A consumer brand wants a folding camera quadcopter to sell under its own name and have built under contract. Its buyers are hikers and families who film themselves outdoors. They carry the aircraft in a jacket pocket or small bag, open it by hand, fly for a quarter of an hour and swap the battery without tools. Many have never flown before, so it must hold position and return home by satellite.

It has to stay in the lightest open-category class (C0, under 250 g). It is flown in dry weather at 0 to 40 °C, from grass, gravel and sand. It will be dropped into bags, opened roughly and pressed hard by cold thumbs. The arms must stay where they are put, both open and stowed.

It records to a standard microSD card (15 x 11 x 1 mm), which must be reachable from outside. The battery charges outside the aircraft on the brand's existing USB lead for 7.6 V packs, which balances the pack and reads its temperature.

| Target or limit | Value |
|---|---|
| Yearly volume | 30,000 |
| Take-off mass, with battery | 249 g at most |
| Folded length | 140 mm nominal |
| Folded width, propellers stowed | 100 mm at most |
| Folded height | 65 mm at most |
| Flight time | up to 15 min at 46 W mean |
| Thrust of each rotor, full throttle | 1.5 N |
| Force at an arm's end to open or fold it | 2 to 6 N |
| Arm forced against its end of travel | 0.8 N m |
| Hard press on the power control | 20 N |
| Camera view | level to straight down |
| Control and video range, open ground | 300 m |
| Factory cost, with battery | 75 euros at most |

---

**What 249 grams asks of each rotor**

At the mass limit each rotor carries 0.249 x 9.81 / 4 = 0.61 N in hover. The 1.5 N asked for at full throttle is 2.5 times that, which leaves enough for climbing and gusts. Large, slow propellers need the least power, so the layout starts from the biggest discs that still fold away.

**Four arms beside a narrow waist**

With the arms open, the motors stand 130 mm apart fore and aft and 121 mm across. The propellers are 114 mm across, so neighbouring discs pass 7 mm apart. A rigid frame of this span would be 243 mm long, so the arms must fold.

Folding one pair of arms below the other is one way. From the underside of an arm to the top of its propeller nut is 37.5 mm, so two levels need 75 mm against the 65 mm allowed. All four arms therefore fold at one level, beside a hull 36 mm wide. The hinges stand at x ±49.5 and y ±23.8, and each arm is 39.6 mm long to its rotor. Folded, two motor cups meet nose to tail with 1.1 mm between them, and each clears the flank by about 0.5 mm. An arm opens through 107°.

One-piece propellers would collide here, because folded rotor axes are only 20 mm apart. So each blade swings on its own pin and lies lengthwise.

**A hinge that must not rock**

Full thrust tips each arm with 1.5 N x 39.6 mm = 59 N mm. A close pin alone would let the arm rock within its play. Instead the barrel's rim stands on a land 13.6 mm across, and a coil spring holds it down with about 15 N. Less the thrust, that is 13.5 N x 6.8 mm = 92 N mm.

The same spring presses an acetal ring with two lobes into notches at both ends of the swing. Each notch lies 0.3 mm past its stop, so the lobes rest on a flank and push the arm against the stop. Friction included, I estimate 0.14 N m, or 3.5 N at the motor.

The 0.8 N m shove goes into a web inside the barrel, which meets a curved wall on the hull's ledge. At 4.5 mm radius that is 178 N on about 8.5 mm², or 21 MPa. PC-ABS yields at about 50 MPa.

**Motors and propellers**

A geared brushed motor is cheap, but its brushes and gears wear. I choose direct-drive outrunners of size 1306, at 2,750 rpm per volt. That makes 60 / (2π x 2,750) = 3.5 mN m per ampere. Hover needs an estimated 5 mN m, and the motor gives 7.5 steadily. Full thrust needs 13 mN m at 15,000 rpm, which is all of the motor's short-term rating. The shaft is 2 mm and runs in two 2 x 5 x 2.5 bearings.

Blades and hubs are glass-filled nylon. At full speed a 0.8 g blade, centred 28 mm from the axis, pulls 0.0008 x 0.028 x 1,571² = 55 N on its steel rivet. Half of that on the rivet's 1.2 mm tail is 24 MPa of shear. Open tips pass at a height of 43.8 mm, over a deck no higher than 41.4. Thumb nuts have left-hand threads on the clockwise rotors, so all four tighten as they run; a dimple marks that hand.

**Fifteen minutes against the scales**

The charging lead sets two cells in series. Two 1,500 mAh cells hold 2 x 3.8 x 1.5 = 11.4 Wh and weigh 58 g. At 46 W that is 14.9 minutes to empty. Fifteen minutes with a fifth in reserve needs 14.4 Wh, or about 15 g more cell, which breaks the mass limit. I keep the smaller pack.

The pack drops in from above and its lid forms part of the deck. Two side latches hook about 0.8 mm under ledges in the well and release with 1.2 mm of travel. Foam over the cells has 3.1 mm of room, for an expected 1.6 mm of swelling. A four-pole socket carries the two power poles, the point between the cells and the thermistor.

**A camera aimed by hand**

A powered gimbal gives steadier pictures, but adds motors, a driver and grams. The cost aim and the mass limit both rule it out. The camera head turns on two trunnions instead. O-rings squeezed by a fifth of their cord hold it, and stops end the swing at level and straight down. The user sets it before take-off.

**Boards, leads and antennas in a 36 mm hull**

The video and optical-flow modules lie lowest, the flight board above them, and the battery well above that. The card slot is in the left flank. Three silicone leads from each motor run through the hollow arm and leave by a window in the barrel. The small board sockets have two, three, four and six poles, so none of their plugs fits another's place.

Both antennas are stuck inside the tail, 12 mm or more behind the flight board, to face a pilot astern. Belly slots and mesh-covered side vents let air past the boards. A foam pad keeps that draught off the barometer.

The power switch sits on a nose board, with a post of the frame right under it to take the thumb's push. The button also resets the processor and so cuts the drives. But the front propellers sweep to within 5 mm of its middle, so nobody may have to reach for it while they turn. The pilot's control therefore needs its own motor stop, and the processor must stop the rotors by itself after landing. Neither is in the model yet; both are to be added and tested.

**Making thirty thousand**

Carbon-plate arms would be stiff, but each would need cut plates and separate hinge fittings, 120,000 times a year. Moulded PC-ABS gives hinge, beam, lead channel and motor seat in one shot, so shells, frame and arms are all moulded. That asks for walls near 1.2 to 1.5 mm, about 1° of draft and slides for the hull's side openings. The battery case and lid are a V0 grade, welded ultrasonically.

Bells, bases, nuts, flux rings and shafts are turned. Rivets are cold-headed, meshes stamped, and feet and foam die cut. Motor windings, magnets, bearings, cells, camera, video and GPS modules are bought.

**Closing it up and opening it again**

Motors go into their arms first. The hull takes antennas, modules, camera, flight board, tail board and arms. The deck is built separately from frame, nose board, GPS, detents and top shells. It is held 40 mm above the hull while its two leads are plugged in. Then four hinge screws and four shell screws go in from below; each hinge screw is also the arm's pin. The same eight screws open it for repair. A propeller comes off with its thumb nut and is replaced whole.

**Check against the brief**

- Volume: not shown. The processes suit 30,000 a year, but 48 glued magnets per aircraft make 1.44 million. Mould cavities and assembly times are to be worked out.
- Mass: estimated at 245 g against 249; to be weighed. Only 4 g are in hand.
- C0 class: open. Besides mass, it limits level speed to 19 m/s and height to 120 m; the flight software must be given both limits.
- Folded length: met at 140.0 mm nominal, with nothing in hand for moulding variation.
- Folded width: met, 88 mm with the blades laid back. They swing freely, so the user must lay them.
- Folded height: met, 56.2 mm.
- Flight time: missed narrowly, at 14.9 min to empty. A landing reserve shortens it further: with a fifth kept, 0.8 x 14.9 = 11.9 min. Before release the buyer must choose: accept that, or pay for a search for cells that hold 14.4 Wh in about the same 58 g and space, and still feed all four rotors at full thrust. The model still has the 1,500 mAh cells.
- Thrust: to be tested. It needs about 7.1 V at the motors, so a low battery won't reach it. Either the winding or the propeller must change, or the buyer must say down to what charge 1.5 N has to hold.
- Folding force: estimated 3.5 N; to be tested.
- Arms staying put, open and stowed: the detents press them against their stops; to be tested in rough handling.
- 0.8 N m on an arm: the stop holds on paper; the pin and its plastic boss are to be tested.
- 20 N on the button: to be tested, on the switch and on the 1.2 mm floor that spans the camera's bay under the post.
- Camera view: met, 0 to 90° down, but not adjustable in flight.
- Range: to be tested.
- Holding position and returning home: GPS, compass and optical-flow camera are fitted; to be tested in flight.
- Running at 0 to 40 °C: to be tested. The video board has no heat sink; if its 1.5 W makes it too hot, it must get one.
- Grass, gravel, sand and rough handling: to be tested. The motors are open, and the belly stands only 4 mm off the ground, so coarser gravel touches it. It needs taller feet, for which the folded height leaves 8.8 mm.
- Card access: met. The slot is 12 x 1.6 mm for a card 11 x 1 mm, whose end reaches about 0.8 mm over a fingernail recess.
- Battery change without tools: met, but only with the arms open and the blades turned clear.
- Charging lead: the pack brings out the poles it needs; the fit of its plug is to be tested.
- Cost: not costed; parts, moulds and assembly must be priced against the 75 euros before release. The hand-set camera, moulded arms and hinge screws that also close the hull serve it.

design.py (build123d, millimetres) builds the pieces and their assembly, and ends with product, the parts list, where each made piece names the folder of its shop programs. Its other words: bodies: what moves as one, the first standing still; joins: how the copies of a body hold; joints: a tree, each at 0 in the pose drawn; after: joints that move first; holds_by: the pair that keeps a setting, or hand, or load; stops: copies that meet at the end of a range; followers: pushed along until they touch; springs: their two ends; cables: drawn only; order: each copy with the way it comes from, and how far; show: about six seconds of the product at work; comes_out: pulls right out; yearly: how many are made in a year; spec: the ratings, loads, sizes and flows of such a product; drives: what moves each axis; balances: it walks, flies, swims or balances. Part 1 of 3:

FILE: design.py
"""Folding GPS camera quadcopter, 249 g, folded. Nose toward -x, left side toward -y."""
import functools
import math

from build123d import *


ADD, CUT, KEEP = Mode.ADD, Mode.SUBTRACT, Mode.INTERSECT
SIDES = (-1, 1)
WALL = 1.2
DRAFT = 1
PLAY = 0.15  # a side, between mouldings

# Deck: two top shells on the middle frame
SEAM_Z = 32.2
DECK_Z = 27.8  # underside
DECK_ROWS = [  # x, half width, crown, keel, fullness of the crown
    (-70.5, 21.8, 35.4, 26.9, 3.8), (-67.5, 24.2, 36.4, 26.7, 3.6), (-64, 27.6, 37.6, 26.7, 3.2), (-60, 30.4, 38.7, 26.8, 2.9),
    (-55, 32.2, 39.6, 26.9, 2.6), (-47, 33.3, 40.4, 27, 2.5), (-32, 33.6, 41.1, 27, 2.5), (0, 33.6, 41.4, 27, 2.5),
    (30, 33.6, 41.1, 27, 2.6), (43, 33.6, 40.8, 27, 2.7), (53, 32.8, 40.4, 27, 2.9), (60, 31.4, 39.8, 27, 3.1),
    (65, 29.4, 38.9, 27.3, 3.3), (68, 26.8, 37.7, 27.7, 3.4), (70.6, 22.5, 36, 28.5, 3.5)]
TAIL_FACE = [(68.6, 40, 0), (71.1, 0, 380)]  # half of its plan
TAIL_RECESS = (69.5, 14)  # under the seam: floor, half width
DECK_ROOM_END = 68.2
NOSE_X = -67.4  # where the strip meets the shells
WAIST_Y = 18
NOTCH = [(19.5, WAIST_Y, 4), (25.3, 22, 6), (27.5, 30.3, 2), (29.5, 33, 1), (30, 40, 0)]
NOTCH_ROOM = [(25, 16.7, 0.8), (25, 19.6, 0.8), (26.6, 22, 3), (28.7, 29.8, 1), (30.7, 32.6, 2), (31.2, 40, 0)]
DECK_SCREW = (35, 27.3)
DECK_SCREW_Z = 29.6
STRIP_PLAN = [(NOSE_X, 24.1, 0), (-68.9, 22.8, 0), (-70.3, 0, 360)]  # half of it
ARCH_Y, ARCH_Z, LOBE_Z = (14.4, 16.3), 31.4, 26.7  # between the strip's round lobes: half width at its top and foot
STRIP_PEG = (-62.3, 18.5)
BEVEL_Z, BEVEL_ANGLE = 38.8, 36  # along the top of the waist
BUTTON_X, BUTTON_W = -54, 8
BUTTON_Z, BUTTON_PLAY = 37.2, 0.4

# Lower shell
BELLY_Z = 4
SPLIT_Z = 18.5
HULL_Y, HULL_WALL, HULL_ROUND = 17.95, 1.5, 4.4
HULL_X = (-46, 65)
CHIN_X, CHIN_Z = -63, 8
CHEEK_X, CHEEK_Y, CHEEK_Z = -65.2, 14.6, 7.4
BAY_X, BAY_Y = -50.3, 10.4
FEET = [(x, s * 13) for x in (-35.5, 48.6) for s in SIDES]
PAD_L, PAD_W, PAD_T = 8.8, 3.6, 1.5
VENT_XS, VENT_Z, VENT_W, VENT_H, VENT_SKEW = (-22.8, -12.3, -1.8, 11.8, 22.3), 13.6, 5.2, 3.6, 0.9
PANEL_L, PANEL_Z, PANEL_Y = 56, 10, 17.45  # sunk round the vents: length, lower edge, floor
MESH_L, MESH_H, MESH_T, MESH_HOLE, MESH_PITCH = 56, 6.4, 0.3, 1, 1.5
CARD_X, CARD_Z, CARD_W, CARD_H = -6, 7.4, 12, 1.6  # microSD, 11 x 1
TAIL_ROUND = 11
TAIL_SLOT_ZS, TAIL_SLOT_X, TAIL_SLOT_Y = (13, 17, 21), 61.6, 9.5  # they run from there round the corners
HULL_SCREWS = [(-38, 8, 12.8), (55, 8, 22)]  # x, y, height of the joint

# Arms and their hinges
HINGE_X, HINGE_Y = 49.5, 23.8
MOTOR_X, MOTOR_Y = 10.1, 27.8
MOTOR_AT = (HINGE_X - MOTOR_X, HINGE_Y - MOTOR_Y)
SWING = 107
ARM_Z = (18.7, 27.5)
ARM_ROOF_Z, BARREL_ROOF_Z = 26, 25.7
BEAM_Y = (-5.4, 4.4)
BARREL_R, BARREL_FOOT_Z = 6.9, 16
CUP_R, CUP_Z, CUP_BLEND = 9.55, 29.8, 2
RIB_ANGLE, RIB_R, RIB_W, RIB_Z = -87, 7.7, 1.2, 23.4
WEB_W, STOP_D, STOP_Z, STOP_DRAFT = 1.8, (7.2, 10.9), 21, 0.6  # a web in the barrel meets both ends of a curved wall on the ledge
WIRE_WINDOW_ANGLE, WIRE_WINDOW_W, WIRE_WINDOW_Z = 155, 7, (20.4, 25.6)
COVER_SCREWS = [(12, -1.3), (24, -1.3)]
COVER_T, COVER_SCREW_Z = 1.2, 20
LEDGE = [(-19.5, -10, 0), (-8.1, 5.3, 2), (-3, 9.6, 7), (3.6, 9.6, 7), (8.3, 5, 1.5), (9.9, -0.5, 2), (9.9, -10, 0)]  # about the hinge, outward
FLARE = [(8.2, -7, 0), (8.2, -0.4, 0), (10.1, -0.4, 0), (10.1, -4.2, 3), (12, -7, 0)]  # beside each front barrel
LEDGE_Z = (13.2, SPLIT_Z)
PIN_D, PIN_Z, PIN_BORE = 2.6, (14.6, 30), 2.65  # shoulder of the hinge screw, and its holes in arm and ledge
LAND_D = (10.4, 13.6)
DETENT_D, DETENT_LIFT, DETENT_Z = 10, 0.7, (28.9, 31.2)
DETENT_PAST = 0.3  # each notch lies so far past its stop: the lobes rest on its flank, and press the arm against the stop
DETENT_EAR_W, DETENT_EAR_Z, DETENT_SEAT_Z = 2, DECK_Z + WALL + 0.2, 35
GUSSET_L, GUSSET_T, GUSSET_SEAT_D, GUSSET_SLOPE = 28, 1, 7.2, 68
DETENT_SPRING = dict(wire=0.8, outer=6.8, active_coils=3, free_length=8.8, fitted_length=DETENT_SEAT_Z - DETENT_Z[0])  # 15 N

# Motor, size 1306
BASE_D, BASE_Z = 16.4, (27.3, 30)
MOUNT_R, MOUNT_Z = 6, 25.5  # three M1.6, whose tips stay inside the base, clear of the winding
TUBE_D, TUBE_TOP = 6.4, 38.3
BEARING_D, BEARING_W, SHAFT_D = 5, 2.5, 2  # bearing 2 x 5 x 2.5
BEARING_ZS = (BASE_Z[0], TUBE_TOP - BEARING_W)
SHAFT_Z, SHAFT_PRESS_D = (26, 44.4), 2.02
TIP_D, TIP_L, TIP_HOLE_D = 1.5, 0.5, 1.85  # the shaft is pressed in until its tip meets the flat floor of the hole
CLIP_D, CLIP_T = 1.5, 0.4  # DIN 6799
STATOR_D, STATOR_Z, TEETH = 13, (31, 37), 9
BELL_D, RING_BORE, RING_Z = 18.2, 16.6, (30.3, 37.5)
SPIGOT_D, SPIGOT_Z = RING_BORE - 0.04, 36.7
# The magnets cover 0.7 of each pole, and are glued against the spigot while a comb jig spaces them. They lie 0.3 below the stator, whose pull keeps the rotor up against its clip
MAGNETS, MAGNET_ARC, MAGNET_T, MAGNET_Z = 12, 21, 1.45, (SPIGOT_Z - 6, SPIGOT_Z)
RIM_Z, BELL_TOP, BELL_TOP_R, BELL_ROOF = 38.1, 40.1, 7, 38.7
BOSS_D, GRUB_Z = 7.4, 40.4
WINDOWS, WINDOW = 5, [(4, -1.6, 1.05), (8.7, -5, 1.05), (10.4, 0, 6), (8.7, 5, 1.05), (4, 1.6, 1.05)]
SEAT_D, SEAT_FLATS, SEAT_TOP = 5.2, 4.2, 44.3
STUD_D, STUD_PITCH, STUD_Z, RELIEF_D, RELIEF_Z = 4, 0.5, (48.6, 53.3), 3.2, 47.2  # M4 x 0.5

# Propeller
HUB_Z, HUB_GAP_Z, HUB_REACH = (42, 48.3), (43.9, 46.5), 9.7
HUB_D, HUB_BLEND = 7.8, 2
HUB_FORK = [(2.8, 8.1, 0.6), (1.5, HUB_REACH, 0.6)]  # a quarter of its plan
PIVOT_R, PIVOT_D = 6.9, 1.8
RIVET_TAIL_D, PEEN, PEEN_SUNK = 1.2, 0.3, 0.05
RIVET_HEAD_D, RIVET_HEAD_Z = 2.8, (41.2, 41.8)
EYE_D, EYE_PLAY = 5.2, 0.1  # on the shoulder and between the plates
BLADE_ROWS = [  # from the pin: leading edge y, z, trailing edge y, z, thickness, camber
    (1, -1.9, 45.2, 1.9, 45.2, 1.9, 0), (3.6, -2.3, 45.4, 2.6, 44.7, 1.7, 0.1), (6.2, -3.9, 45.8, 5.4, 43, 1.5, 0.4),
    (9, -5.2, 46, 8.3, 41.3, 1.3, 0.7), (12, -5.6, 46, 8.7, 41.2, 1.2, 0.8), (17, -5.4, 45.8, 8.2, 41.5, 1.1, 0.75),
    (24, -4.9, 45.4, 7.4, 41.9, 1, 0.65), (32, -4.2, 45, 6.5, 42.2, 1, 0.55), (41, -3.4, 44.5, 5.5, 42.5, 0.9, 0.45),
    (48, -2.7, 44.1, 4.6, 42.6, 0.9, 0.35), (49.8, -1.7, 43.8, 4.2, 42.6, 0.9, 0.25)]
BLADE_STATIONS = 22
BLADE_CONE = 1.5  # degrees up from the rows, which lie as a blade hangs at rest; its tip clears the deck by 3, and by 2 hanging
BLADE_NOSE, BLADE_ROUND = 0.7, 0.4  # thickness and length of the leading edge's round
BLADE_WALL, BLADE_TAPER, BLADE_EDGE = 0.85, 0.9, 0.25  # a wall that fills is kept until the trailing edge's bevel, which runs out to 0.25
NUT_D, NUT_Z, NUT_RIBS, NUT_ROWS, NUT_KNURL, NUT_BAND = 9.3, (49.2, 56.2), 20, 6, 0.28, 0.6
NUT_THREAD, NUT_HOLE = 4.85, 5.65  # depths
DIMPLE_D, DIMPLE_ANGLE = 3, 118

# Camera head, about its tilt axis
CAMERA_AT, TILT = (-59, 0, 16.7), 90
CAMERA_W, CAMERA_H, CAMERA_WALL = 19.6, 16.2, 1.1
CAMERA_FACE, CAMERA_SPLIT = -9.2, -2.5
FACET_X, FACET_R, FACET_SLOPE = 2.7, 8, 0.2  # an arc on each side, ahead of which the hood falls away
LENS_D, GLASS_D = 10, 5
TRUNNION_D, TRUNNION_Y, RING_CORD = 4, 12.2, 1  # the cheeks squeeze each O-ring by a fifth
SENSOR_X, CAMERA_SCREW_X, CAMERA_SCREW_Y = (2, 2.8), 4, 6.8

# Battery
LID_X, PACK_Y, PACK_WALL = (-47, 38.6), 15.3, 1.1
PACK_STEP_X, PACK_SPLIT_Z = -40.2, 36.4
WELD = 0.3  # height of the energy director on the case's rim, drawn unmelted; the weld draws the case up by so much
PACK_RIM_Z = PACK_SPLIT_Z - WELD
WELL_Y, WELL_Z = 15.5, 17
WING = [(-21, 44, 0), (-15.4, 26.2, 1.8), (15.4, 26.2, 1.8), (21, 44, 0)]
WING_Y = 15.4  # inner face
KEY_W, KEY_FOOT_W, KEY_Z, KEY_PLAY = 9.8, 8.4, (29.4, 36.2), 0.1
LATCH_Y, LATCH_Z, LATCH_TRAVEL, HOOK_Y, HOOK_Z = 14.25, (27.5, 39.1), 1.2, 16.2, (22.1, 24.4)
CATCH_Z = HOOK_Z[1] + 0.2
LATCH_SPRING_Y, LATCH_SPRING_Z = (13, 17.1), sum(KEY_Z) / 2  # from the case's outside into a pocket in the middle of the key
LATCH_SPRING = dict(wire=0.5, outer=4.6, active_coils=2, free_length=4.9, fitted_length=LATCH_SPRING_Y[1] - LATCH_SPRING_Y[0])  # 3.2 to 7.9 N
CELL, CELL_X = (65, 23, 8.2), -6
FOAM_XS, FOAM_T, FOAM_Z = (-20, 8), 5, 39.1  # only foam lies in the 3.1 that the welded pack leaves over its cells, which swell by 1.6
THERMISTOR, THERMISTOR_AT = (8, 3.6, 0.5), (20.5, -6)  # on the upper cell
PLUG_X, PLUG_W, POLE_YS = 32.5, 10.6, (3.75, 1.25, -1.25, -3.75)  # plus, between the cells, thermistor, minus

# Boards and modules
BOARD_T = 1
FLIGHT_X, FLIGHT_Y, FLIGHT_Z = (-34.5, 46.2), 15, 12
FLIGHT_HOLES = [(x, s * 12.7) for x in (-29.2, 37.4) for s in SIDES]
MOTOR_SOCKETS = [(-24.7, -7.3, 180), (25.5, 9.2, 0), (-24.7, 7.3, 180), (25.5, -9.2, 0)]  # x, y, way of the mouth; 7.5 or more is free before each
NOSE_SOCKET, VIDEO_SOCKET, TAIL_SOCKET, GPS_SOCKET = (-31.3, 0, 180), (43, -7.9, 0), (43, 8.9, 0), (43, 1, 0)  # of 3, 4, 2 and 6 poles, so no plug fits another's
NOSE_BOARD_X, NOSE_BOARD_Y, NOSE_BOARD_Z = (-63.8, -49), 14, 31.2
NOSE_HOLES = [(-60.5, -11), (-52.2, -11)]
NOSE_BOARD_SOCKET = (-52.9, 10, 180)
NOSE_BOARD_RESTS = [(-61, 6.5), (BUTTON_X, 0)]
TAIL_BOARD_X, TAIL_BOARD_Y, TAIL_BOARD_Z = 58.8, 15, (12, 27.7)
TAIL_BOARD_SOCKET = (3.5, -1.5, -90)
PACK_BOARD_X, PACK_BOARD_Y, PACK_BOARD_Z = (27.3, 37.1), 13.6, 24.9
PACK_WIRES = [(29.1, 6.6), (29.1, -3.75), (29.1, 3.4)]  # plus, minus, between the cells
THERMISTOR_PADS = [(29, -12.45), (30.8, -12.45)]
MODULE_Z, MODULE_T = 8.3, 1
VIDEO_X, VIDEO_HOLES = (-25, 9), [(-22, -10), (-22, 10), (6, 10)]
FLOW_X, FLOW_HOLES = 24, [(17.5, 0), (30.5, 0)]
GPS_X, GPS_Z, GPS_HOLES = 52.5, 31.2, [(52.5, -11.7), (52.5, 11.7)]
GPS_PLUG_X = 55.5  # hangs down through the frame
# Both antennas are stuck inside the tail, across it and 12 or more behind the flight board's planes: control in its round, video on its wall
AERIAL_T, CONTROL_AERIAL, CONTROL_AERIAL_ANGLE, VIDEO_AERIAL, VIDEO_AERIAL_Z = 0.2, (25, 7), 59, (15, 6), 24.5
AERIAL_SOCKET = (8.4, -12.1)
BAROMETER_AT, BAROMETER_H = (-15, 0), 0.95
BAROMETER_FOAM_W, BAROMETER_FOAM_T = 6, 4
SCREW_D, SMALL_SCREW_D = 1.7, 1.4  # thread-forming
PILOT, SMALL_PILOT = 1.35, 1.1
SWITCH_W, SWITCH_H, SWITCH_BODY_H, SWITCH_KNOB, SWITCH_TRAVEL = 6, 4.3, 3.5, 3.5, 0.25

# Front left, rear right, front right, rear left: turn of the arm, and its hand (1 clockwise rotor)
CORNERS = [(0, 1), (180, 1), (0, -1), (180, -1)]
BLADE_FOLDS = [(84, 89), (92, 86), (89, 90), (87, 89)]  # outer and inner blade, from radial

SLOPE = math.tan(math.radians(DRAFT))
ACROSS = Plane.XZ  # sketches of the side view; its normal is -y


# ---------------------------------------------------------------- sketches and features

def outline(corners, inset=0.0):
    """A face through corners (x, y, radius), drawn in by inset."""
    points = [Vector(c[0], c[1]) for c in corners]
    sense = math.copysign(1, sum(a.cross(b).Z for a, b in zip(points, points[1:] + points[:1])))
    turns = []
    for k, corner in enumerate(corners):
        come, go = (points[k] - points[k - 1]).normalized(), (points[(k + 1) % len(points)] - points[k]).normalized()
        angle = math.atan2(come.cross(go).Z, come.dot(go))
        left = Vector(-(come + go).Y, (come + go).X).normalized()
        at = points[k] + left * (sense * inset / math.cos(angle / 2))
        radius = corner[2] - inset * math.copysign(1, angle * sense) if corner[2] else 0
        run = max(radius, 0) * math.tan(abs(angle) / 2)
        middle = at + left * math.copysign(radius * (1 / math.cos(angle / 2) - 1), angle)
        turns.append((at - come * run, middle, at + go * run) if run > 0.01 else (at,))
    edges = []
    for turn, following in zip(turns, turns[1:] + turns[:1]):
        if len(turn) == 3:
            edges.append(Edge.make_three_point_arc(*turn))
        if (following[0] - turn[-1]).length > 1e-6:
            edges.append(Edge.make_line(turn[-1], following[0]))
    return Face(Wire(edges))


def span(x0, x1, y0, y1, r=0.0):
    return [(x0, y0, r), (x1, y0, r), (x1, y1, r), (x0, y1, r)]


def around(x, y, length, width, r=0.0):
    return span(x - length / 2, x + length / 2, y - width / 2, y + width / 2, r)


def both_sides(half):
    return [*half, *((x, -y, r) for x, y, r in reversed(half) if y)]


def pair(corners):
    return [[(x, s * y, r) for x, y, r in corners] for s in SIDES]


def turned(corners, angle, x=0.0, y=0.0):
    c, s = math.cos(math.radians(angle)), math.sin(math.radians(angle))
    return [(x + u * c - v * s, y + u * s + v * c, r) for u, v, r in corners]


def polar(r, angle, x=0.0, y=0.0):
    return x + r * math.cos(math.radians(angle)), y + r * math.sin(math.radians(angle))


def pad(shapes, start, end, mode=ADD, draft=DRAFT, inset=0.0, on=Plane.XY):
    """Extrudes a face or outlines from start to end; they narrow by draft on the way, or widen if it is negative."""
    faces = [shapes] if isinstance(shapes, Face) else [outline(corners, inset) for corners in (shapes if isinstance(shapes[0], list) else [shapes])]
    foot = on.offset(start)
    way = foot.z_dir * math.copysign(1, end - start)
    solids = extrude([foot * face for face in faces], amount=abs(end - start), dir=way, clean=False, mode=Mode.PRIVATE).solids()
    if draft:
        solids = [s.draft([f for f in s.faces() if abs(f.normal_at().dot(way)) < 0.5], Plane(foot.origin, z_dir=way), draft) for s in solids]
    add(solids, mode=mode)


def post(spots, d, start, end, mode=ADD, draft=DRAFT, on=Plane.XY):
    """Round bosses or holes, d across at start, which narrow by draft toward end."""
    high, radii = abs(end - start), (d / 2, d / 2 - abs(end - start) * math.tan(math.radians(draft)))
    with Locations(*(on.location * Pos(x, y, (start + end) / 2) for x, y in spots)):
        if draft:
            Cone(*(radii if end > start else radii[::-1]), high, mode=mode)
        else:
            Cylinder(d / 2, high, mode=mode)


def hole(spots, d, start, end, on=Plane.XY):
    post(spots, d, start, end, CUT, 0, on)


def lead_in(spots, d, z, way, size=0.3):
    """Chamfers the mouths, at z, of holes that run from there along way."""
    post(spots, d + 2 * size, z, z + way * (size + 0.1), CUT, 45)


def spun(profile, mode=ADD):
    """Revolves (radius, z) points about Z."""
    revolve(ACROSS * outline([(*p, 0)[:3] for p in profile]), Axis.Z, mode=mode)


def mirrored(spots):
    return [(x, s * y) for x, y in spots for s in SIDES]


HINGES = mirrored([(-HINGE_X, HINGE_Y), (HINGE_X, HINGE_Y)])
ORIGIN = [(0, 0)]


# ---------------------------------------------------------------- deck

def evenly(rows, count):
    """Rows at even steps, on curves through the given ones that never overshoot them."""
    steps = [math.dist(a[:4], b[:4]) ** 0.6 for a, b in zip(rows, rows[1:])]
    rates = [[(v - u) / h for u, v in zip(a, b)] for a, b, h in zip(rows, rows[1:], steps)]
    slopes = [rates[0], *([2 * p * q / (p + q) if p * q > 0 else 0 for p, q in zip(a, b)] for a, b in zip(rates, rates[1:])), rates[-1]]
    out = []
    for i in range(count):
        s, k = i * sum(steps) / (count - 1), 0
        while k < len(steps) - 1 and s > steps[k]:
            s, k = s - steps[k], k + 1
        t, h = s / steps[k], steps[k]
        out.append([(1 + 2 * t) * (1 - t) ** 2 * a + t * (1 - t) ** 2 * h * p + t * t * (3 - 2 * t) * b + t * t * (t - 1) * h * q
                    for a, b, p, q in zip(rows[k], rows[k + 1], slopes[k], slopes[k + 1])])
    return out


def arch(x, half, base, high, fullness):
    """A section of the deck on one side of its seam."""
    steps, lean, points = 14, 2 * SLOPE * abs(high), []
    for k in range(steps + 1):
        c, s = math.cos(math.pi * k / steps), abs(math.sin(math.pi * k / steps))
        r = (abs(c) ** fullness + s ** fullness) ** (-1 / fullness)
        points.append(Vector(x, (half - lean * r * s) * r * c, base + high * r * s))
    ways = [Vector(0, -lean, way * high) * (math.pi / steps) for way in (1, -1)]
    curve = Edge.make_spline(points, ways, parameters=list(range(steps + 1)), scale=False)
    return Face(Wire([curve, Edge.make_line(points[-1], points[0])]))


@functools.cache
def deck(side, wall=0.0):
    """The deck above (1) or below (-1) its seam, and a little past it; with a wall, the room in it."""
    rows = DECK_ROWS
    if wall:
        neighbours = list(zip(rows[:1] + rows[:-1], rows[1:] + rows[-1:]))
        grow = lambda a, b, i: wall * math.hypot(1, (b[i] - a[i]) / (b[0] - a[0]))
        rows = [(r[0], r[1] - grow(a, b, 1), r[2] - grow(a, b, 2), r[3] + grow(a, b, 3), r[4]) for r, (a, b) in zip(rows, neighbours)]
    base = SEAM_Z - side * (0.8 if wall else 0.4)
    with BuildPart() as body:
        loft([arch(x, half, base, (crown if side > 0 else keel) - base, full if side > 0 else 4.5) for x, half, crown, keel, full in evenly(rows, 26)])
    return body.part


def lid_end(end):
    return LID_X[end > 0] + end * 0.2


def shell_plan(end):
    """One end of the deck (-1 the nose) from above, round the battery."""
    face = TAIL_FACE if end > 0 else [(NOSE_X, 40, 0)]
    return both_sides([(lid_end(end), WELL_Y, 2.2), (end * 14, WELL_Y, 0), (end * 14, WAIST_Y, 0), *((end * x, y, r) for x, y, r in NOTCH), *face])


def room_plan(end, reach):
    return both_sides([(lid_end(end) + end * WALL, NOTCH_ROOM[0][1], 3.4), *((end * x, y, r) for x, y, r in NOTCH_ROOM), (reach, 41, 0)])


def deck_screws(end):
    return mirrored([(end * DECK_SCREW[0], DECK_SCREW[1])])


def top_shell(end):
    hinges = mirrored([(end * HINGE_X, HINGE_Y)])
    with BuildPart() as fittings:
        pad([turned(around(0, 0, GUSSET_L, GUSSET_T), a, x, y) for x, y in hinges for a in (-45, 45)], DETENT_SEAT_Z, 42, draft=-DRAFT)
        post(hinges, GUSSET_SEAT_D, DETENT_SEAT_Z, 42, KEEP, -GUSSET_SLOPE)
        post(hinges, 4.6, PIN_Z[1], 42, draft=-DRAFT)
        post(deck_screws(end), 3.8, DECK_SCREW_Z + WALL, 42, draft=-DRAFT)
        hole(hinges, 1.6, PIN_Z[1], PIN_Z[1] + 5.8)
        hole(deck_screws(end), PILOT, DECK_SCREW_Z, DECK_SCREW_Z + 6.6)
        if end < 0:
            post(mirrored([STRIP_PEG]), 2.6, SEAM_Z + 0.05, 42, draft=-DRAFT)
            pad(around(BUTTON_X, 0, BUTTON_W + 2.2, BUTTON_W + 2.2, 3), BUTTON_Z + BUTTON_PLAY, 42, draft=-DRAFT)
        else:
            pad(pair(span(lid_end(end) + 0.5, 72, 15, 16.1)), 35.5, 42, draft=-DRAFT)
    with BuildPart() as room:
        add(deck(1, WALL))
        pad(room_plan(end, DECK_ROOM_END if end > 0 else -80), SEAM_Z - 0.2, 44, KEEP)
        add(fittings.part, mode=CUT)
    with BuildPart() as feet:
        add(fittings.part)
        pad(span(-80, 80, -40, 40), SEAM_Z, 44, CUT, 0)
    with BuildPart() as shell:
        add(deck(1))
        pad(shell_plan(end), SEAM_Z, 44, KEEP)
        pad(WING, -20, 20, CUT, 0, -PLAY, ACROSS)
        pad(pair([(0, WAIST_Y, 0), *((end * x, y, r) for x, y, r in NOTCH[:2]), (end * NOTCH[2][0], NOTCH[2][1], 0), (0, NOTCH[2][1], 0)]), BEVEL_Z - 0.2, 42, CUT, -BEVEL_ANGLE)
        add(room.part, mode=CUT)
        add(feet.part)
        post(mirrored([(end * 23.2, 18)]), 2, SEAM_Z, 39, CUT)  # cores out the tips
        if end < 0:
            pad(around(BUTTON_X, 0, BUTTON_W, BUTTON_W, 2), BUTTON_Z - 1, 44, CUT, 0, -PLAY)
    return shell.part


def make_front_shell():
    return top_shell(-1)


def make_rear_shell():
    return top_shell(1)


def make_power_button():
    with BuildPart() as button:
        pad(around(BUTTON_X, 0, BUTTON_W, BUTTON_W, 2), BUTTON_Z, 44)
        add(deck(1), mode=KEEP)
        pad(around(BUTTON_X, 0, BUTTON_W + 1.8, BUTTON_W + 1.8, 2.8), BUTTON_Z, BUTTON_Z - 1)  # flange
        post([(BUTTON_X, 0)], SWITCH_KNOB + 0.8, BUTTON_Z - 1, NOSE_BOARD_Z + BOARD_T + SWITCH_H, CUT)  # takes the plunger
    return button.part


def nose_arch(top, *rest):
    """The arch seen from the front, and the rest of an outline's right half."""
    half = [(ARCH_Y[0], top, 1.5), (ARCH_Y[1], LOBE_Z, 4.2), *rest]
    return [*((-y, z, r) for y, z, r in half[::-1]), *half]


def make_nose_strip():
    halves = []
    for side in SIDES:
        with BuildPart() as half:
            pad(both_sides(STRIP_PLAN), SEAM_Z, SEAM_Z + side * 6)
            if side > 0:
                add(deck(1), mode=KEEP)
            else:
                pad(nose_arch(ARCH_Z, (STRIP_PLAN[0][1] + 0.1, LOBE_Z, 4.8), (STRIP_PLAN[0][1] + 0.1, SEAM_Z + 1, 0)), -72, -60, KEEP, 0, on=Plane.YZ)
        halves.append(half.part)
    with BuildPart() as strip:
        add(halves)
        pad(pair(span(NOSE_X - 0.8, STRIP_PEG[0] + 2, STRIP_PEG[1] - 0.8, STRIP_PEG[1] + 3.2)), SEAM_Z, SEAM_Z - WALL, draft=0)  # tabs
        pad(pair(around(*STRIP_PEG, 4, 4, 1.5)), SEAM_Z, SEAM_Z - WALL, draft=0)
        hole(mirrored([STRIP_PEG]), 1.7, SEAM_Z - 2, SEAM_Z + 1)
    return strip.part


def hook_pockets():
    return pair(span(-3.6, 3.6, 14.2, HOOK_Y + 0.3))


def well_plan(x0):
    return span(x0, lid_end(1), -WELL_Y, WELL_Y, 2.2)


NOSE_SLOT_AT = (-59, 14.1)
FRAME_SLOTS = [around(*NOSE_SLOT_AT, 7, 3.6, 0.6), around(GPS_PLUG_X, 0, 4.4, 9.4, 0.6)]  # pass the nose lead's plug, 6 x 2.8, and the GPS socket


def make_middle_frame():
    floor = DECK_Z + WALL
    with BuildPart() as tubs:
        add(deck(-1, WALL))
        pad([room_plan(-1, NOSE_X + WALL), room_plan(1, DECK_ROOM_END)], SEAM_Z + 0.2, floor, KEEP)
        pad(span(NOSE_X, CHEEK_X + WALL, -ARCH_Y[1] - 0.8, ARCH_Y[1] + 0.8), SEAM_Z + 0.2, floor - 0.3, CUT, -DRAFT)  # wall behind the arch
    with BuildPart() as fittings:  # on the floor of the tubs
        post(HINGES, DETENT_D + 2.6, SEAM_Z - 0.3, floor - 0.3, draft=-DRAFT)
        pad([around(x, y, 15, DETENT_EAR_W + 0.12) for x, y in HINGES], floor, SEAM_Z, CUT, 0)
        post(deck_screws(-1) + deck_screws(1), 5.9, SEAM_Z - 0.5, floor - 0.3, draft=-DRAFT)
        post(NOSE_HOLES + GPS_HOLES + NOSE_BOARD_RESTS, 3.6, NOSE_BOARD_Z, floor - 0.3, draft=-DRAFT)
        post(mirrored([STRIP_PEG]), 3, SEAM_Z - WALL, floor - 0.3, draft=-DRAFT)
        post(mirrored([STRIP_PEG]), 1.5, SEAM_Z - WALL, SEAM_Z - 0.1)
    with BuildPart() as below:
        pad(well_plan(PACK_STEP_X - 0.2), DECK_Z + 0.5, WELL_Z, inset=-0.85)
        with BuildPart() as waist:
            pad([(-38.5, DECK_Z + 0.5, 0), (-38.5, 25.4, 0), (-32, SPLIT_Z, 0), (32, SPLIT_Z, 0), (38.5, 25.4, 0), (38.5, DECK_Z + 0.5, 0)], -20, 20, draft=0, on=ACROSS)
            pad(span(-38.4, 38.4, -WAIST_Y, WAIST_Y), SEAM_Z, SPLIT_Z, KEEP)
        for (x, y, z), top in zip(HULL_SCREWS, (WELL_Z, DECK_Z)):
            post(mirrored([(x, y)]), 3.8, z, top + 0.3, draft=-DRAFT)
        pad(span(CHEEK_X, CHEEK_X + WALL, -BAY_Y + 0.2, BAY_Y - 0.2), DECK_Z + 0.5, CAMERA_AT[2] + CAMERA_H / 2 - 0.05)  # brow, the camera's level stop
        with BuildPart() as fingers:  # close the trunnion slots
            pad(pair(around(CAMERA_AT[0], BAY_Y + 0.8, TRUNNION_D + 0.2, 1.5)), DECK_Z + 0.5, CAMERA_AT[2] + 1)
            hole([CAMERA_AT[::2]], TRUNNION_D + 0.2, -15, 15, ACROSS)
    with BuildPart() as frame:
        add(deck(-1))
        pad(both_sides([(NOSE_X, 40, 0), *((-x, y, r) for x, y, r in NOTCH[::-1]), *NOTCH, *TAIL_FACE]), SEAM_Z, DECK_Z, KEEP)
        pad(nose_arch(ARCH_Z - 0.6, (22, LOBE_Z, 0), (22, 20, 0)), NOSE_X - 1, CHEEK_X - 0.1, CUT, 0, on=Plane.YZ)
        pad(span(TAIL_RECESS[0], 72, -TAIL_RECESS[1], TAIL_RECESS[1]), DECK_Z, SEAM_Z - WALL, CUT)
        add(tubs.part, mode=CUT)
        add([fittings.part, below.part])
        pad(well_plan(lid_end(-1)), SEAM_Z + 0.1, floor, CUT)
        pad(well_plan(PACK_STEP_X - 0.2), SEAM_Z + 0.1, WELL_Z + WALL, CUT)
        pad(WING, -19, 19, CUT, 0, -PLAY, ACROSS)
        pad(hook_pockets(), WELL_Z - 0.1, CATCH_Z, CUT)
        pad(around(PLUG_X, 0, 6, PLUG_W + 1, 0.6), WELL_Z - 1, floor + 0.2, CUT, 0)
        pad(FRAME_SLOTS, DECK_Z - 1, floor + 0.2, CUT, 0)
        pad(pair(span(NOSE_X - 1, NOSE_X + 2, STRIP_PEG[1] - 1, STRIP_PEG[1] + 3.4)), SEAM_Z - WALL, SEAM_Z + 1, CUT, 0)
        post(HINGES, DETENT_D + 0.4, SEAM_Z, DECK_Z - 0.1, CUT)
        screws = deck_screws(-1) + deck_screws(1)
        hole(screws, 3.6, DECK_Z - 0.1, DECK_SCREW_Z)
        hole(screws, 1.9, DECK_SCREW_Z, SEAM_Z)
        hole(screws, 4, DECK_SCREW_Z + WALL, SEAM_Z)
        hole(NOSE_HOLES + GPS_HOLES, SMALL_PILOT, DECK_Z - 0.1, SEAM_Z)
        for x, y, z in HULL_SCREWS:
            hole(mirrored([(x, y)]), PILOT, z, z + 4.5)
    return frame.part


# ---------------------------------------------------------------- lower shell

def keel(x0, x1, half, bottom, front, rear, edge, inset):
    """A drafted trough from the deck down, rounded at its ends and along its edges."""
    top = DECK_Z + bool(inset)
    lean = (top - bottom) * SLOPE
    with BuildPart() as body:
        pad([(x0, top + 5, 0), (x0 + lean + 5 * SLOPE, bottom, front), (x1 - lean - 5 * SLOPE, bottom, rear), (x1, top + 5, 0)], -20, 20, draft=0, inset=inset, on=ACROSS)
        pad(span(-80, 80, -half, half), top, 0, KEEP, inset=inset - (top - DECK_Z) * SLOPE)
        flanks = [f for f in body.faces().filter_by(GeomType.PLANE) if abs(f.normal_at().Y) > 0.9]
        fillet([e for f in flanks for e in f.edges() if e.center().Z < top - 0.01], edge - inset)
    return body.part


def bay(grow=0.0):
    pad(span(-75, BAY_X, -BAY_Y, BAY_Y), DECK_Z + 1, 2, CUT, -DRAFT, -grow)


@functools.cache
def hull(inset=0.0):
    """The lower shell's outside, or with an inset the room in it."""
    with BuildPart() as body:
        add(keel(*HULL_X, HULL_Y, BELLY_Z, 5, TAIL_ROUND, HULL_ROUND, inset))
        add(keel(CHIN_X, -25, HULL_Y, CHIN_Z, 7, 7, HULL_ROUND, inset))
        if not inset:
            add(keel(CHEEK_X, -35, CHEEK_Y, CHEEK_Z, 7.5, 3, 2, 0))
        bay(inset)
    return body.part


def at_hinges(corners, ends=SIDES):
    return [[(end * (HINGE_X + u), s * (HINGE_Y + v), r) for u, v, r in corners] for end in ends for s in SIDES]


def web_sweep():
    """What the barrel's web passes over; seen as the ledge is, outward from the hinge."""
    middle = RIB_ANGLE - SWING / 2
    apex = polar(-WEB_W / 2 / math.sin(math.radians(SWING / 2)), middle)
    return [(-u, -v, 0) for u, v in (apex, *(polar(9, angle, *apex) for angle in (RIB_ANGLE, middle, RIB_ANGLE - SWING)))]


def wall_openings():
    """The side walls above the split."""
    flare, rear = -HINGE_X - FLARE[0][0] - 0.5, HINGE_X + LEDGE[-1][0] + 0.2
    return pair([(flare, BAY_Y + 3, 0), (rear, BAY_Y + 3, 0), (rear, 40, 0), (flare - 4, 40, 0), (flare - 4, HINGE_Y - 0.6, 0), (flare, HINGE_Y - 0.6, 0)])


def trunnion_slots(mode):
    x, _, z = CAMERA_AT
    half, spread = TRUNNION_D / 2 + 0.1, (DECK_Z + 2 - z) * SLOPE * 1.5
    pad([(x - half - spread, DECK_Z + 2, 0), (x - half, z - half, half - 0.05), (x + half, z - half, half - 0.05), (x + half + spread, DECK_Z + 2, 0)],
        -TRUNNION_Y - 0.3, TRUNNION_Y + 0.3, mode, 0, on=ACROSS)


CABLE_NOTCH = (span(BAY_X - 1.2, BAY_X + 3, -4.5, 4.5), 12)  # for the camera's flat cable


def make_lower_shell():
    floor = BELLY_Z + HULL_WALL
    with BuildPart() as stubs:
        pad([around(x, y, 15, PAD_W + 0.6) for x, y in FEET], PAD_T, floor, draft=-3)
        pad([[(x + u * (PAD_L / 2 + 0.8 + 1.3 * up), PAD_T + up * 4.5, 0) for u, up in ((-1, 0), (1, 0), (1, 1), (-1, 1))] for x, _ in FEET[::2]], -20, 20, KEEP, 0, on=ACROSS)
    with BuildPart() as outside:
        pad(at_hinges(LEDGE), LEDGE_Z[1], LEDGE_Z[0])
        fillet([e for e in outside.edges().group_by(Axis.Z)[0] if abs(e.center().Y) > HULL_Y - 2], 0.9)
        add(stubs.part)
        add(hull())
        pad(at_hinges(FLARE, [-1]), DECK_Z, LEDGE_Z[0] + 1)
        pad(wall_openings(), SPLIT_Z, DECK_Z + 1, CUT, -DRAFT)
    with BuildPart() as fittings:
        for x, y, z in HULL_SCREWS:
            post(mirrored([(x, y)]), 5.8, z, floor - 0.5, draft=-DRAFT)
        post(FLIGHT_HOLES, 3.8, FLIGHT_Z, floor - 0.5, draft=-DRAFT)
        post(VIDEO_HOLES + FLOW_HOLES, 3.2, MODULE_Z, floor - 0.5, draft=-DRAFT)
        pad(pair(span(TAIL_BOARD_X - 1.1, TAIL_BOARD_X + 2.2, 13.6, HULL_Y)), TAIL_BOARD_Z[0] + 6, floor - 1, draft=-DRAFT)
        pad(span(TAIL_BOARD_X - 0.05, TAIL_BOARD_X + BOARD_T + 0.05, -TAIL_BOARD_Y - 0.1, TAIL_BOARD_Y + 0.1), TAIL_BOARD_Z[0], DECK_Z, CUT, -0.6)
    with BuildPart() as room:
        add(hull(HULL_WALL))
        pad(at_hinges(LEDGE), LEDGE_Z[0] + WALL, SPLIT_Z, draft=-DRAFT, inset=WALL + 0.07)
        pad([around(x, y, PAD_L - 1, 1.8, 0.4) for x, y in FEET], PAD_T + WALL, floor + 2, draft=-2)
        add(fittings.part, mode=CUT)
    with BuildPart() as stops:
        foot = LEDGE_Z[0] + 0.8
        post(HINGES, STOP_D[1], foot, STOP_Z)
        post(HINGES, STOP_D[0], foot, STOP_Z, CUT, -DRAFT)
        pad(at_hinges(web_sweep()), foot, STOP_Z, CUT, -STOP_DRAFT)
    with BuildPart() as lands:
        post(HINGES, LAND_D[1], BARREL_FOOT_Z, foot, draft=-DRAFT)
        post(HINGES, LAND_D[0], BARREL_FOOT_Z, foot, CUT)
    with BuildPart() as shell:
        add(outside.part)
        add(room.part, mode=CUT)
        post(HINGES, 7.6, BARREL_FOOT_Z, LEDGE_Z[0] + 0.6, draft=-DRAFT)
        add([stops.part, lands.part])
        hole(HINGES, 5.4, LEDGE_Z[0] - 1, PIN_Z[0])
        hole(HINGES, PIN_BORE, PIN_Z[0], BARREL_FOOT_Z)
        trunnion_slots(CUT)
        pad(CABLE_NOTCH[0], CABLE_NOTCH[1], DECK_Z + 1, CUT, -DRAFT)
        pad(span(CAMERA_AT[0] + CAMERA_H / 2 - 0.05, BAY_X + 1, -3, 3), CABLE_NOTCH[1], CABLE_NOTCH[1] - 2.5, draft=0)  # the camera's down stop
        for x, y, z in HULL_SCREWS:
            post(mirrored([(x, y)]), 3.5, z - WALL, 2, CUT, -DRAFT)
            hole(mirrored([(x, y)]), 1.9, z - WALL, z)
        hole(FLIGHT_HOLES, PILOT, FLIGHT_Z - 4.6, FLIGHT_Z)
        hole(VIDEO_HOLES + FLOW_HOLES, SMALL_PILOT, MODULE_Z - 3.5, MODULE_Z)
        hole([(FLOW_X, 0)], 6.4, BELLY_Z - 1, floor + 0.1)  # the flow camera's window
        pad([around(x, 0, 1.6, 12, 0.7) for x in (-16, -12, -8, -4, 0)], BELLY_Z - 1, floor + 0.1, CUT, 0)  # belly vents
        rhombs = [[(x + u * VENT_W / 2 + v * VENT_SKEW, VENT_Z + v * VENT_H / 2, 0.6) for u, v in ((-1, -1), (1, -1), (1, 1), (-1, 1))] for x in VENT_XS]
        for s in SIDES:
            pad(span(-PANEL_L / 2, PANEL_L / 2, PANEL_Z, SPLIT_Z + 4, 2.5), s * PANEL_Y, s * HULL_Y, CUT, 0, on=ACROSS)
            pad(rhombs, s * (HULL_Y - 1.1), s * HULL_Y, CUT, -35, on=ACROSS)
            pad(rhombs, s * (HULL_Y - 1.1), s * (HULL_Y - 2.1), CUT, 0, on=ACROSS)
        pad(around(CARD_X, CARD_Z, CARD_W, CARD_H, 0.3), 14, 20, CUT, 0, on=ACROSS)
        pad(around(CARD_X, CARD_Z - 2, CARD_W, 4), 16.2, 20, CUT, 0, on=ACROSS)  # room for a fingernail
        pad([span(s * TAIL_SLOT_Y, s * (HULL_Y + 1), z - 0.55, z + 0.55) for s in SIDES for z in TAIL_SLOT_ZS], TAIL_SLOT_X, 70, CUT, 0, on=Plane.YZ)
    return shell.part


MESH_PLAN = around(0, 0, MESH_L, MESH_H, 1)
MESH_HOLES = [(x + (k + row / 2 - 1.5) * MESH_PITCH, row * MESH_PITCH * math.sin(math.pi / 3)) for x in VENT_XS for row in (-1, 0, 1) for k in range(4)]


def make_vent_mesh():
    with BuildPart() as mesh:
        pad(MESH_PLAN, 0, MESH_T, draft=0)
        hole(MESH_HOLES, MESH_HOLE, 0, MESH_T)
    return mesh.part


PAD_PLAN = around(0, 0, PAD_L, PAD_W, 0.5)


def make_foot_pad():
    with BuildPart() as foot:
        pad(PAD_PLAN, 0, PAD_T, draft=0)
    return foot.part


# ---------------------------------------------------------------- arms

def arm_plan(inset=0.0):
    with BuildSketch() as sketch:
        with Locations(MOTOR_AT):
            Circle(CUP_R - inset)
        with Locations((MOTOR_AT[0] / 2 - 1, sum(BEAM_Y) / 2)):
            Rectangle(MOTOR_AT[0] - 2, BEAM_Y[1] - BEAM_Y[0] - 2 * inset)
        Circle(BARREL_R - inset)
        corners = sketch.vertices()
        fillet([v for v in corners if 25 < v.X < MOTOR_AT[0] and v.Y < 0], 4 + inset)
        fillet([v for v in sketch.vertices() if 25 < v.X < MOTOR_AT[0] and v.Y > 0], 4 + inset)
        fillet([v for v in sketch.vertices() if 1 < v.X < BARREL_R and abs(v.Y) > 1], 0.5 + inset)
    return sketch.face()


def detent_vee(middle, tip):
    """Section of a lobe or a notch, with flanks at 45 degrees."""
    high = DETENT_LIFT + DETENT_PAST + 0.1
    return [(middle - 0.4, tip, 0), (middle + 0.4, tip, 0), (middle + 0.4 + high, tip + high, 0), (middle - 0.4 - high, tip + high, 0)]


def wire_window(mode):
    pad(around(0, sum(WIRE_WINDOW_Z) / 2, WIRE_WINDOW_W, WIRE_WINDOW_Z[1] - WIRE_WINDOW_Z[0], 1.5), 4, 12, mode, 0, on=Plane.YZ.rotated((0, 0, WIRE_WINDOW_ANGLE)))


MOUNT_HOLES = [polar(MOUNT_R, a) for a in (0, 120, 240)]
LEAD_SLOT = span(-7.9, -4.3, -1.9, 1.9, 1)


@functools.cache
def make_arm_a():
    bottom, top = ARM_Z
    with BuildPart() as arm:
        pad(arm_plan(), bottom, CUP_Z)
        revolve(Pos(*MOTOR_AT) * ACROSS.location * outline([(CUP_R - 0.1, CUP_Z, 0), (CUP_R, top, CUP_BLEND), (60, top, 0), (60, CUP_Z, 0)]), Axis((*MOTOR_AT, 0), (0, 0, 1)), mode=CUT)
        post(ORIGIN, 2 * BARREL_R, bottom, BARREL_FOOT_Z)
        rib = turned(span(BARREL_R - 0.6, RIB_R, -RIB_W / 2, RIB_W / 2, 0.3), RIB_ANGLE)
        pad(rib, bottom, RIB_Z)
        pad(rib, bottom, BARREL_FOOT_Z, draft=0)
        pad(arm_plan(WALL), bottom, ARM_ROOF_Z, CUT)
        hole(ORIGIN, 2 * (BARREL_R - WALL), BARREL_FOOT_Z, bottom)
        pad(span(2, 8, BEAM_Y[0] + WALL - 0.1, BEAM_Y[1] - WALL + 0.1), BARREL_FOOT_Z, bottom, CUT, 0)
        post(ORIGIN, 2 * (BARREL_R - WALL), BARREL_ROOF_Z, ARM_ROOF_Z, draft=0)  # backs the notches
        post(ORIGIN, 5.2, BARREL_FOOT_Z, ARM_ROOF_Z, draft=-DRAFT)  # journal
        pad(turned(span(2.2, BARREL_R - 0.7, -WEB_W / 2, WEB_W / 2), RIB_ANGLE), BARREL_FOOT_Z, ARM_ROOF_Z, draft=-STOP_DRAFT)
        hole(ORIGIN, PIN_BORE, top - 3, top)  # holds the barrel's top against tipping on its rim
        post(ORIGIN, PIN_BORE, top - 3, BARREL_FOOT_Z, CUT, -0.5)
        lead_in(ORIGIN, PIN_BORE + 0.15, BARREL_FOOT_Z, 1)
        for swing, past in ((0, -DETENT_PAST), (SWING, DETENT_PAST)):  # detent notches
            for angle in (90, 270):
                pad(detent_vee(past, top - DETENT_LIFT - DETENT_PAST), 2.3, DETENT_D / 2 + 0.2, CUT, 0, on=Plane.YZ.rotated((0, 0, angle + swing)))
        wire_window(CUT)
        post(COVER_SCREWS, 3.4, COVER_SCREW_Z + COVER_T, ARM_ROOF_Z, draft=-DRAFT)
        hole(COVER_SCREWS, SMALL_PILOT, COVER_SCREW_Z, COVER_SCREW_Z + 4.6)
        pad([turned(span(CUP_R - 2.4, CUP_R - 0.7, -0.45, 0.45), a, *MOTOR_AT) for a in (-60, 60)], bottom + COVER_T, ARM_ROOF_Z + 0.2, draft=-DRAFT)
        hole([MOTOR_AT], BASE_D + 0.2, BASE_Z[0], CUP_Z)
        lead_in([MOTOR_AT], BASE_D + 0.2, CUP_Z, -1)
        hole([MOTOR_AT], 5.4, ARM_ROOF_Z, CUP_Z)
        mounts = [(MOTOR_AT[0] + x, MOTOR_AT[1] + y) for x, y in MOUNT_HOLES]
        post(mounts, 3.6, MOUNT_Z, ARM_ROOF_Z, draft=-DRAFT)  # seats for the screws' heads
        hole(mounts, 1.8, MOUNT_Z, CUP_Z)
        pad(turned(LEAD_SLOT, 0, *MOTOR_AT), ARM_ROOF_Z, CUP_Z, CUT, 0)
    return arm.part


def make_arm_b():
    with BuildPart() as arm:
        add(mirror(make_arm_a(), about=Plane.XZ, mode=Mode.PRIVATE), clean=False)
    return arm.part


@functools.cache
def make_arm_cover_a():
    with BuildPart() as cover:
        pad(arm_plan(WALL + PLAY), ARM_Z[0], ARM_Z[0] + COVER_T, draft=0)
        pad(span(-8, BARREL_R + 0.6, -8, 8), ARM_Z[0], ARM_Z[1], CUT, 0)
        post(COVER_SCREWS, 5.2, ARM_Z[0] + COVER_T, COVER_SCREW_Z + COVER_T)
        hole(COVER_SCREWS, 3, ARM_Z[0], COVER_SCREW_Z)
        hole(COVER_SCREWS, 1.6, COVER_SCREW_Z, ARM_Z[1])
        pad([around(MOTOR_AT[0] + x, MOTOR_AT[1], 1.4, 8, 0.6) for x in (-3, 0, 3)], ARM_Z[0], ARM_Z[1], CUT, 0)  # air for the motor
    return cover.part


def make_arm_cover_b():
    with BuildPart() as cover:
        add(mirror(make_arm_cover_a(), about=Plane.XZ, mode=Mode.PRIVATE))
    return cover.part


def make_detent_ring():
    face = ARM_Z[1] + DETENT_PAST
    with BuildPart() as ring:
        post(ORIGIN, DETENT_D, DETENT_EAR_Z, face)
        post(ORIGIN, DETENT_D, DETENT_EAR_Z, DETENT_Z[1])
        pad(around(0, 0, DETENT_D + 3, DETENT_EAR_W), DETENT_EAR_Z, DETENT_Z[1], draft=0)  # ears, keyed in the frame
        for s in SIDES:
            pad(detent_vee(0, ARM_Z[1] - DETENT_LIFT), s * 2.6, s * (DETENT_D / 2 - 0.3), draft=0, on=ACROSS)
        hole(ORIGIN, DETENT_SPRING["outer"] + 0.8, DETENT_Z[0], DETENT_Z[1])
        hole(ORIGIN, PIN_D + 0.3, face, DETENT_Z[0])
        lead_in(ORIGIN, PIN_D + 0.3, face, 1)
    return ring.part


def coil(spring):
    with BuildPart() as tube:
        post(ORIGIN, spring["outer"], 0, spring["fitted_length"], draft=0)
        hole(ORIGIN, spring["outer"] - 2 * spring["wire"], 0, spring["fitted_length"])
    return tube.part


def make_detent_spring():
    return coil(DETENT_SPRING)

# ---------------------------------------------------------------- motor

BORE_D, BEARING_SEAT_D = 4.3, BEARING_D - 0.01  # between the bearings, and their N7 seats
LEAD_IN, SEAT_EDGE = 0.2, 0.15
BASE_PROFILE = [(TUBE_D / 2 - LEAD_IN, TUBE_TOP), (TUBE_D / 2, TUBE_TOP - LEAD_IN), (TUBE_D / 2, STATOR_Z[0]), (3.7, STATOR_Z[0]), (3.7, BASE_Z[1]),
                (BASE_D / 2, BASE_Z[1]), (BASE_D / 2, BASE_Z[0] + 0.3), (BASE_D / 2 - 0.3, BASE_Z[0])]
LEAD_NOTCH = span(-10, -4.3, -1.9, 1.9, 1.3)


def make_motor_base():
    seat = BEARING_SEAT_D / 2
    with BuildPart() as base:
        spun([*BASE_PROFILE, (seat + SEAT_EDGE, BASE_Z[0]), (seat, BASE_Z[0] + SEAT_EDGE), (seat, BASE_Z[0] + BEARING_W), (BORE_D / 2, BASE_Z[0] + BEARING_W),
              (BORE_D / 2, BEARING_ZS[1]), (seat, BEARING_ZS[1]), (seat, TUBE_TOP - SEAT_EDGE), (seat + SEAT_EDGE, TUBE_TOP)])
        hole(MOUNT_HOLES, 1.6, *BASE_Z)
        pad(LEAD_NOTCH, *BASE_Z, CUT, 0)
    return base.part


def stator_teeth():
    return [turned(span(3.6, STATOR_D / 2 - 0.4, -0.6, 0.6), 360 * k / TEETH) for k in range(TEETH)]


def make_stator_core():
    with BuildPart() as core:
        with BuildSketch(Plane.XY.offset(STATOR_Z[0])):
            Circle(STATOR_D / 2)
            Circle(STATOR_D / 2 - 0.5, mode=CUT)
            with PolarLocations(STATOR_D / 2, TEETH, 180 / TEETH):
                Rectangle(2, 1.1, mode=CUT)
            Circle(4.1)
            add([outline(tooth) for tooth in stator_teeth()])
            Circle(TUBE_D / 2 + 0.02, mode=CUT)
        extrude(amount=STATOR_Z[1] - STATOR_Z[0])
    return core.part


def make_stator_winding():
    middle, high = sum(STATOR_Z) / 2, STATOR_Z[1] - STATOR_Z[0]
    with BuildPart() as winding:
        for k in range(TEETH):
            pad(around(0, middle, 2.8, high + 1.5, 1.2), 4.2, 5.75, draft=0, on=Plane.YZ.rotated((0, 0, 360 * k / TEETH)))
        spun(span(3.9, 4.7, STATOR_Z[0] - 0.6, STATOR_Z[0] - 0.1))  # the phases' crossovers
        pad(stator_teeth(), *STATOR_Z, CUT, 0)
    return winding.part


BELL_PROFILE = [(STUD_D / 2 - 0.3, STUD_Z[1]), (STUD_D / 2, STUD_Z[1] - 0.3), (STUD_D / 2, STUD_Z[0]), (RELIEF_D / 2, STUD_Z[0]), (RELIEF_D / 2, RELIEF_Z), (STUD_D / 2, RELIEF_Z),
                (STUD_D / 2, SEAT_TOP), (SEAT_D / 2 - 0.3, SEAT_TOP), (SEAT_D / 2, SEAT_TOP - 0.3), (SEAT_D / 2, HUB_Z[0]), (BOSS_D / 2, HUB_Z[0]), (BOSS_D / 2, BELL_TOP),
                (BELL_TOP_R, BELL_TOP), (BELL_D / 2, RIM_Z), (BELL_D / 2, RING_Z[1])]
BELL_ROOM = [(7.4, SPIGOT_Z), (7.4, RIM_Z - 0.2), (6.6, BELL_ROOF)]
TIP_Z = SHAFT_Z[1] - TIP_L


@functools.cache
def make_bell():
    with BuildPart() as bell:
        spun([(0, STUD_Z[1]), *BELL_PROFILE, (SPIGOT_D / 2, RING_Z[1]), (SPIGOT_D / 2, SPIGOT_Z + LEAD_IN), (SPIGOT_D / 2 - LEAD_IN, SPIGOT_Z), *BELL_ROOM,
              (SHAFT_D / 2, BELL_ROOF), (SHAFT_D / 2, TIP_Z), (TIP_HOLE_D / 2, TIP_Z), (TIP_HOLE_D / 2, SHAFT_Z[1]), (0, SHAFT_Z[1])])
        pad([turned(WINDOW, 360 * k / WINDOWS) for k in range(WINDOWS)], RIM_Z, BELL_TOP, CUT, 0)
        pad([span(s * SEAT_FLATS / 2, s * 4, -3, 3) for s in SIDES], HUB_Z[0], SEAT_TOP, CUT, 0)  # flats that drive the hub
        hole([(0, GRUB_Z)], 1.6, 0, WINDOW[0][0] + 0.1, Plane.YZ)
    return bell.part


def make_left_hand_bell():
    return make_bell()


def make_right_hand_bell():
    return make_bell()


def make_flux_ring():
    (low, high), outer, inner = RING_Z, BELL_D / 2, RING_BORE / 2
    with BuildPart() as ring:
        spun([(inner, low), (outer - LEAD_IN, low), (outer, low + LEAD_IN), (outer, high - LEAD_IN), (outer - LEAD_IN, high), (inner + SEAT_EDGE, high), (inner, high - SEAT_EDGE)])
    return ring.part


def make_magnet():
    outer = RING_BORE / 2 - 0.02
    with BuildPart() as magnet:
        revolve(ACROSS * outline(span(outer - MAGNET_T, outer, *MAGNET_Z)), Axis.Z, MAGNET_ARC)
    return magnet.part


GROOVE_Z = (BASE_Z[0] - 0.5, BASE_Z[0])
PRESS_Z = (BELL_ROOF, TIP_Z - (SHAFT_PRESS_D - TIP_D) / 2)


def make_motor_shaft():
    (low, high), r, seat = SHAFT_Z, SHAFT_D / 2, SHAFT_PRESS_D / 2
    with BuildPart() as shaft:
        spun([(0, low), (r - SEAT_EDGE, low), (r, low + SEAT_EDGE), (r, GROOVE_Z[0]), (CLIP_D / 2, GROOVE_Z[0]), (CLIP_D / 2, GROOVE_Z[1]), (r, GROOVE_Z[1]),
              (r, PRESS_Z[0]), (seat, PRESS_Z[0]), (seat, PRESS_Z[1]), (TIP_D / 2, TIP_Z), (TIP_D / 2, high), (0, high)])
    return shaft.part


def make_bearing_outer():
    with BuildPart() as ring:
        spun([(2.1, 0), (BEARING_D / 2, 0, 0.1), (BEARING_D / 2, BEARING_W, 0.1), (2.1, BEARING_W), (2.1, BEARING_W - 0.2), (1.47, BEARING_W - 0.2),
              (1.47, 1.6), (1.28, 1.45), (1.28, 1.05), (1.47, 0.9), (1.47, 0.2), (2.1, 0.2)])  # with its shields and ball set
    return ring.part


def make_bearing_inner():
    with BuildPart() as ring:
        spun([(SHAFT_D / 2, 0), (1.42, 0), (1.42, 0.92), (1.26, 1.04), (1.26, 1.46), (1.42, 1.58), (1.42, BEARING_W), (SHAFT_D / 2, BEARING_W)])
    return ring.part


def make_shim():
    with BuildPart() as shim:
        spun(span(SHAFT_D / 2 + 0.03, 1.5, TUBE_TOP, BELL_ROOF))
    return shim.part


def make_e_clip():
    with BuildPart() as clip:
        with BuildSketch():
            Circle(2)
            Circle(CLIP_D / 2, mode=CUT)
            add(outline([(0, -0.64, 0), (0, 0.64, 0), (0.8, 0.64, 0), (2.2, 1.1, 0), (2.2, -1.1, 0), (0.8, -0.64, 0)]), mode=CUT)
            with PolarLocations(0.85, 2, 115, 260):
                Circle(0.45, mode=CUT)
        extrude(amount=CLIP_T)
    return clip.part


def make_set_screw():
    with BuildPart() as screw:
        spun([(0, 0), (0.8, 0), (0.8, -2.3), (0.6, -2.5), (0, -2.5)])
        with BuildSketch():
            RegularPolygon(0.35, 6, major_radius=False)
        extrude(amount=-1, mode=CUT)
    return screw.part


# ---------------------------------------------------------------- propeller

PIVOTS = mirrored([(0, PIVOT_R)])


def make_hub():
    half = [*HUB_FORK, *((-x, y, r) for x, y, r in HUB_FORK[::-1])]
    with BuildSketch() as plate:
        add(outline([*half, *turned(half, 180)]))
        Circle(HUB_D / 2)
        fillet([v for v in plate.vertices() if 1 < abs(v.Y) < HUB_D / 2], HUB_BLEND)
    with BuildPart() as hub:
        post(ORIGIN, HUB_D, *HUB_GAP_Z, draft=0)
        for face, gap in zip(HUB_Z, HUB_GAP_Z):
            pad(plate.face(), gap, face, draft=0)
        post(ORIGIN, BOSS_D - 0.4, HUB_Z[1], NUT_Z[0], draft=0)
        post(ORIGIN, STUD_D + 0.15, SEAT_TOP, NUT_Z[0], CUT, -0.6)
        with BuildSketch(Plane.XY.offset(HUB_Z[0])):
            Circle(SEAT_D / 2 + 0.08)
            Rectangle(SEAT_FLATS + 0.16, 8, mode=KEEP)
        extrude(amount=SEAT_TOP + 0.2 - HUB_Z[0], mode=CUT)
        hole(PIVOTS, PIVOT_D + EYE_PLAY, HUB_Z[0], HUB_GAP_Z[0])
        lead_in(PIVOTS, PIVOT_D + EYE_PLAY, HUB_Z[0], 1, 0.2)
        hole(PIVOTS, RIVET_TAIL_D + 0.1, HUB_GAP_Z[1], HUB_Z[1])
        lead_in(PIVOTS, RIVET_TAIL_D + 0.1, HUB_Z[1], -1, PEEN)
    return hub.part


RIVET_BODY = [(0, RIVET_HEAD_Z[0]), (RIVET_HEAD_D / 2 - 0.2, RIVET_HEAD_Z[0]), (RIVET_HEAD_D / 2, RIVET_HEAD_Z[0] + 0.2), (RIVET_HEAD_D / 2, RIVET_HEAD_Z[1]),
              (PIVOT_D / 2 + 0.1, RIVET_HEAD_Z[1]), (PIVOT_D / 2, RIVET_HEAD_Z[1] + 0.1), (PIVOT_D / 2, HUB_GAP_Z[1]), (RIVET_TAIL_D / 2, HUB_GAP_Z[1])]


def make_blade_rivet():
    r, top = RIVET_TAIL_D / 2, HUB_Z[1] - PEEN_SUNK
    with BuildPart() as rivet:
        spun([*RIVET_BODY, (r, top - PEEN), (r + PEEN, top), (0, top)])
    return rivet.part


def camber_line(row, spots):
    x, y0, z0, y1, z1, _, camber = row
    rise = x * math.tan(math.radians(BLADE_CONE))
    return [Vector(x, y0 + (y1 - y0) * t, rise + z0 + (z1 - z0) * t + camber * 4 * t * (1 - t)) for t in spots]
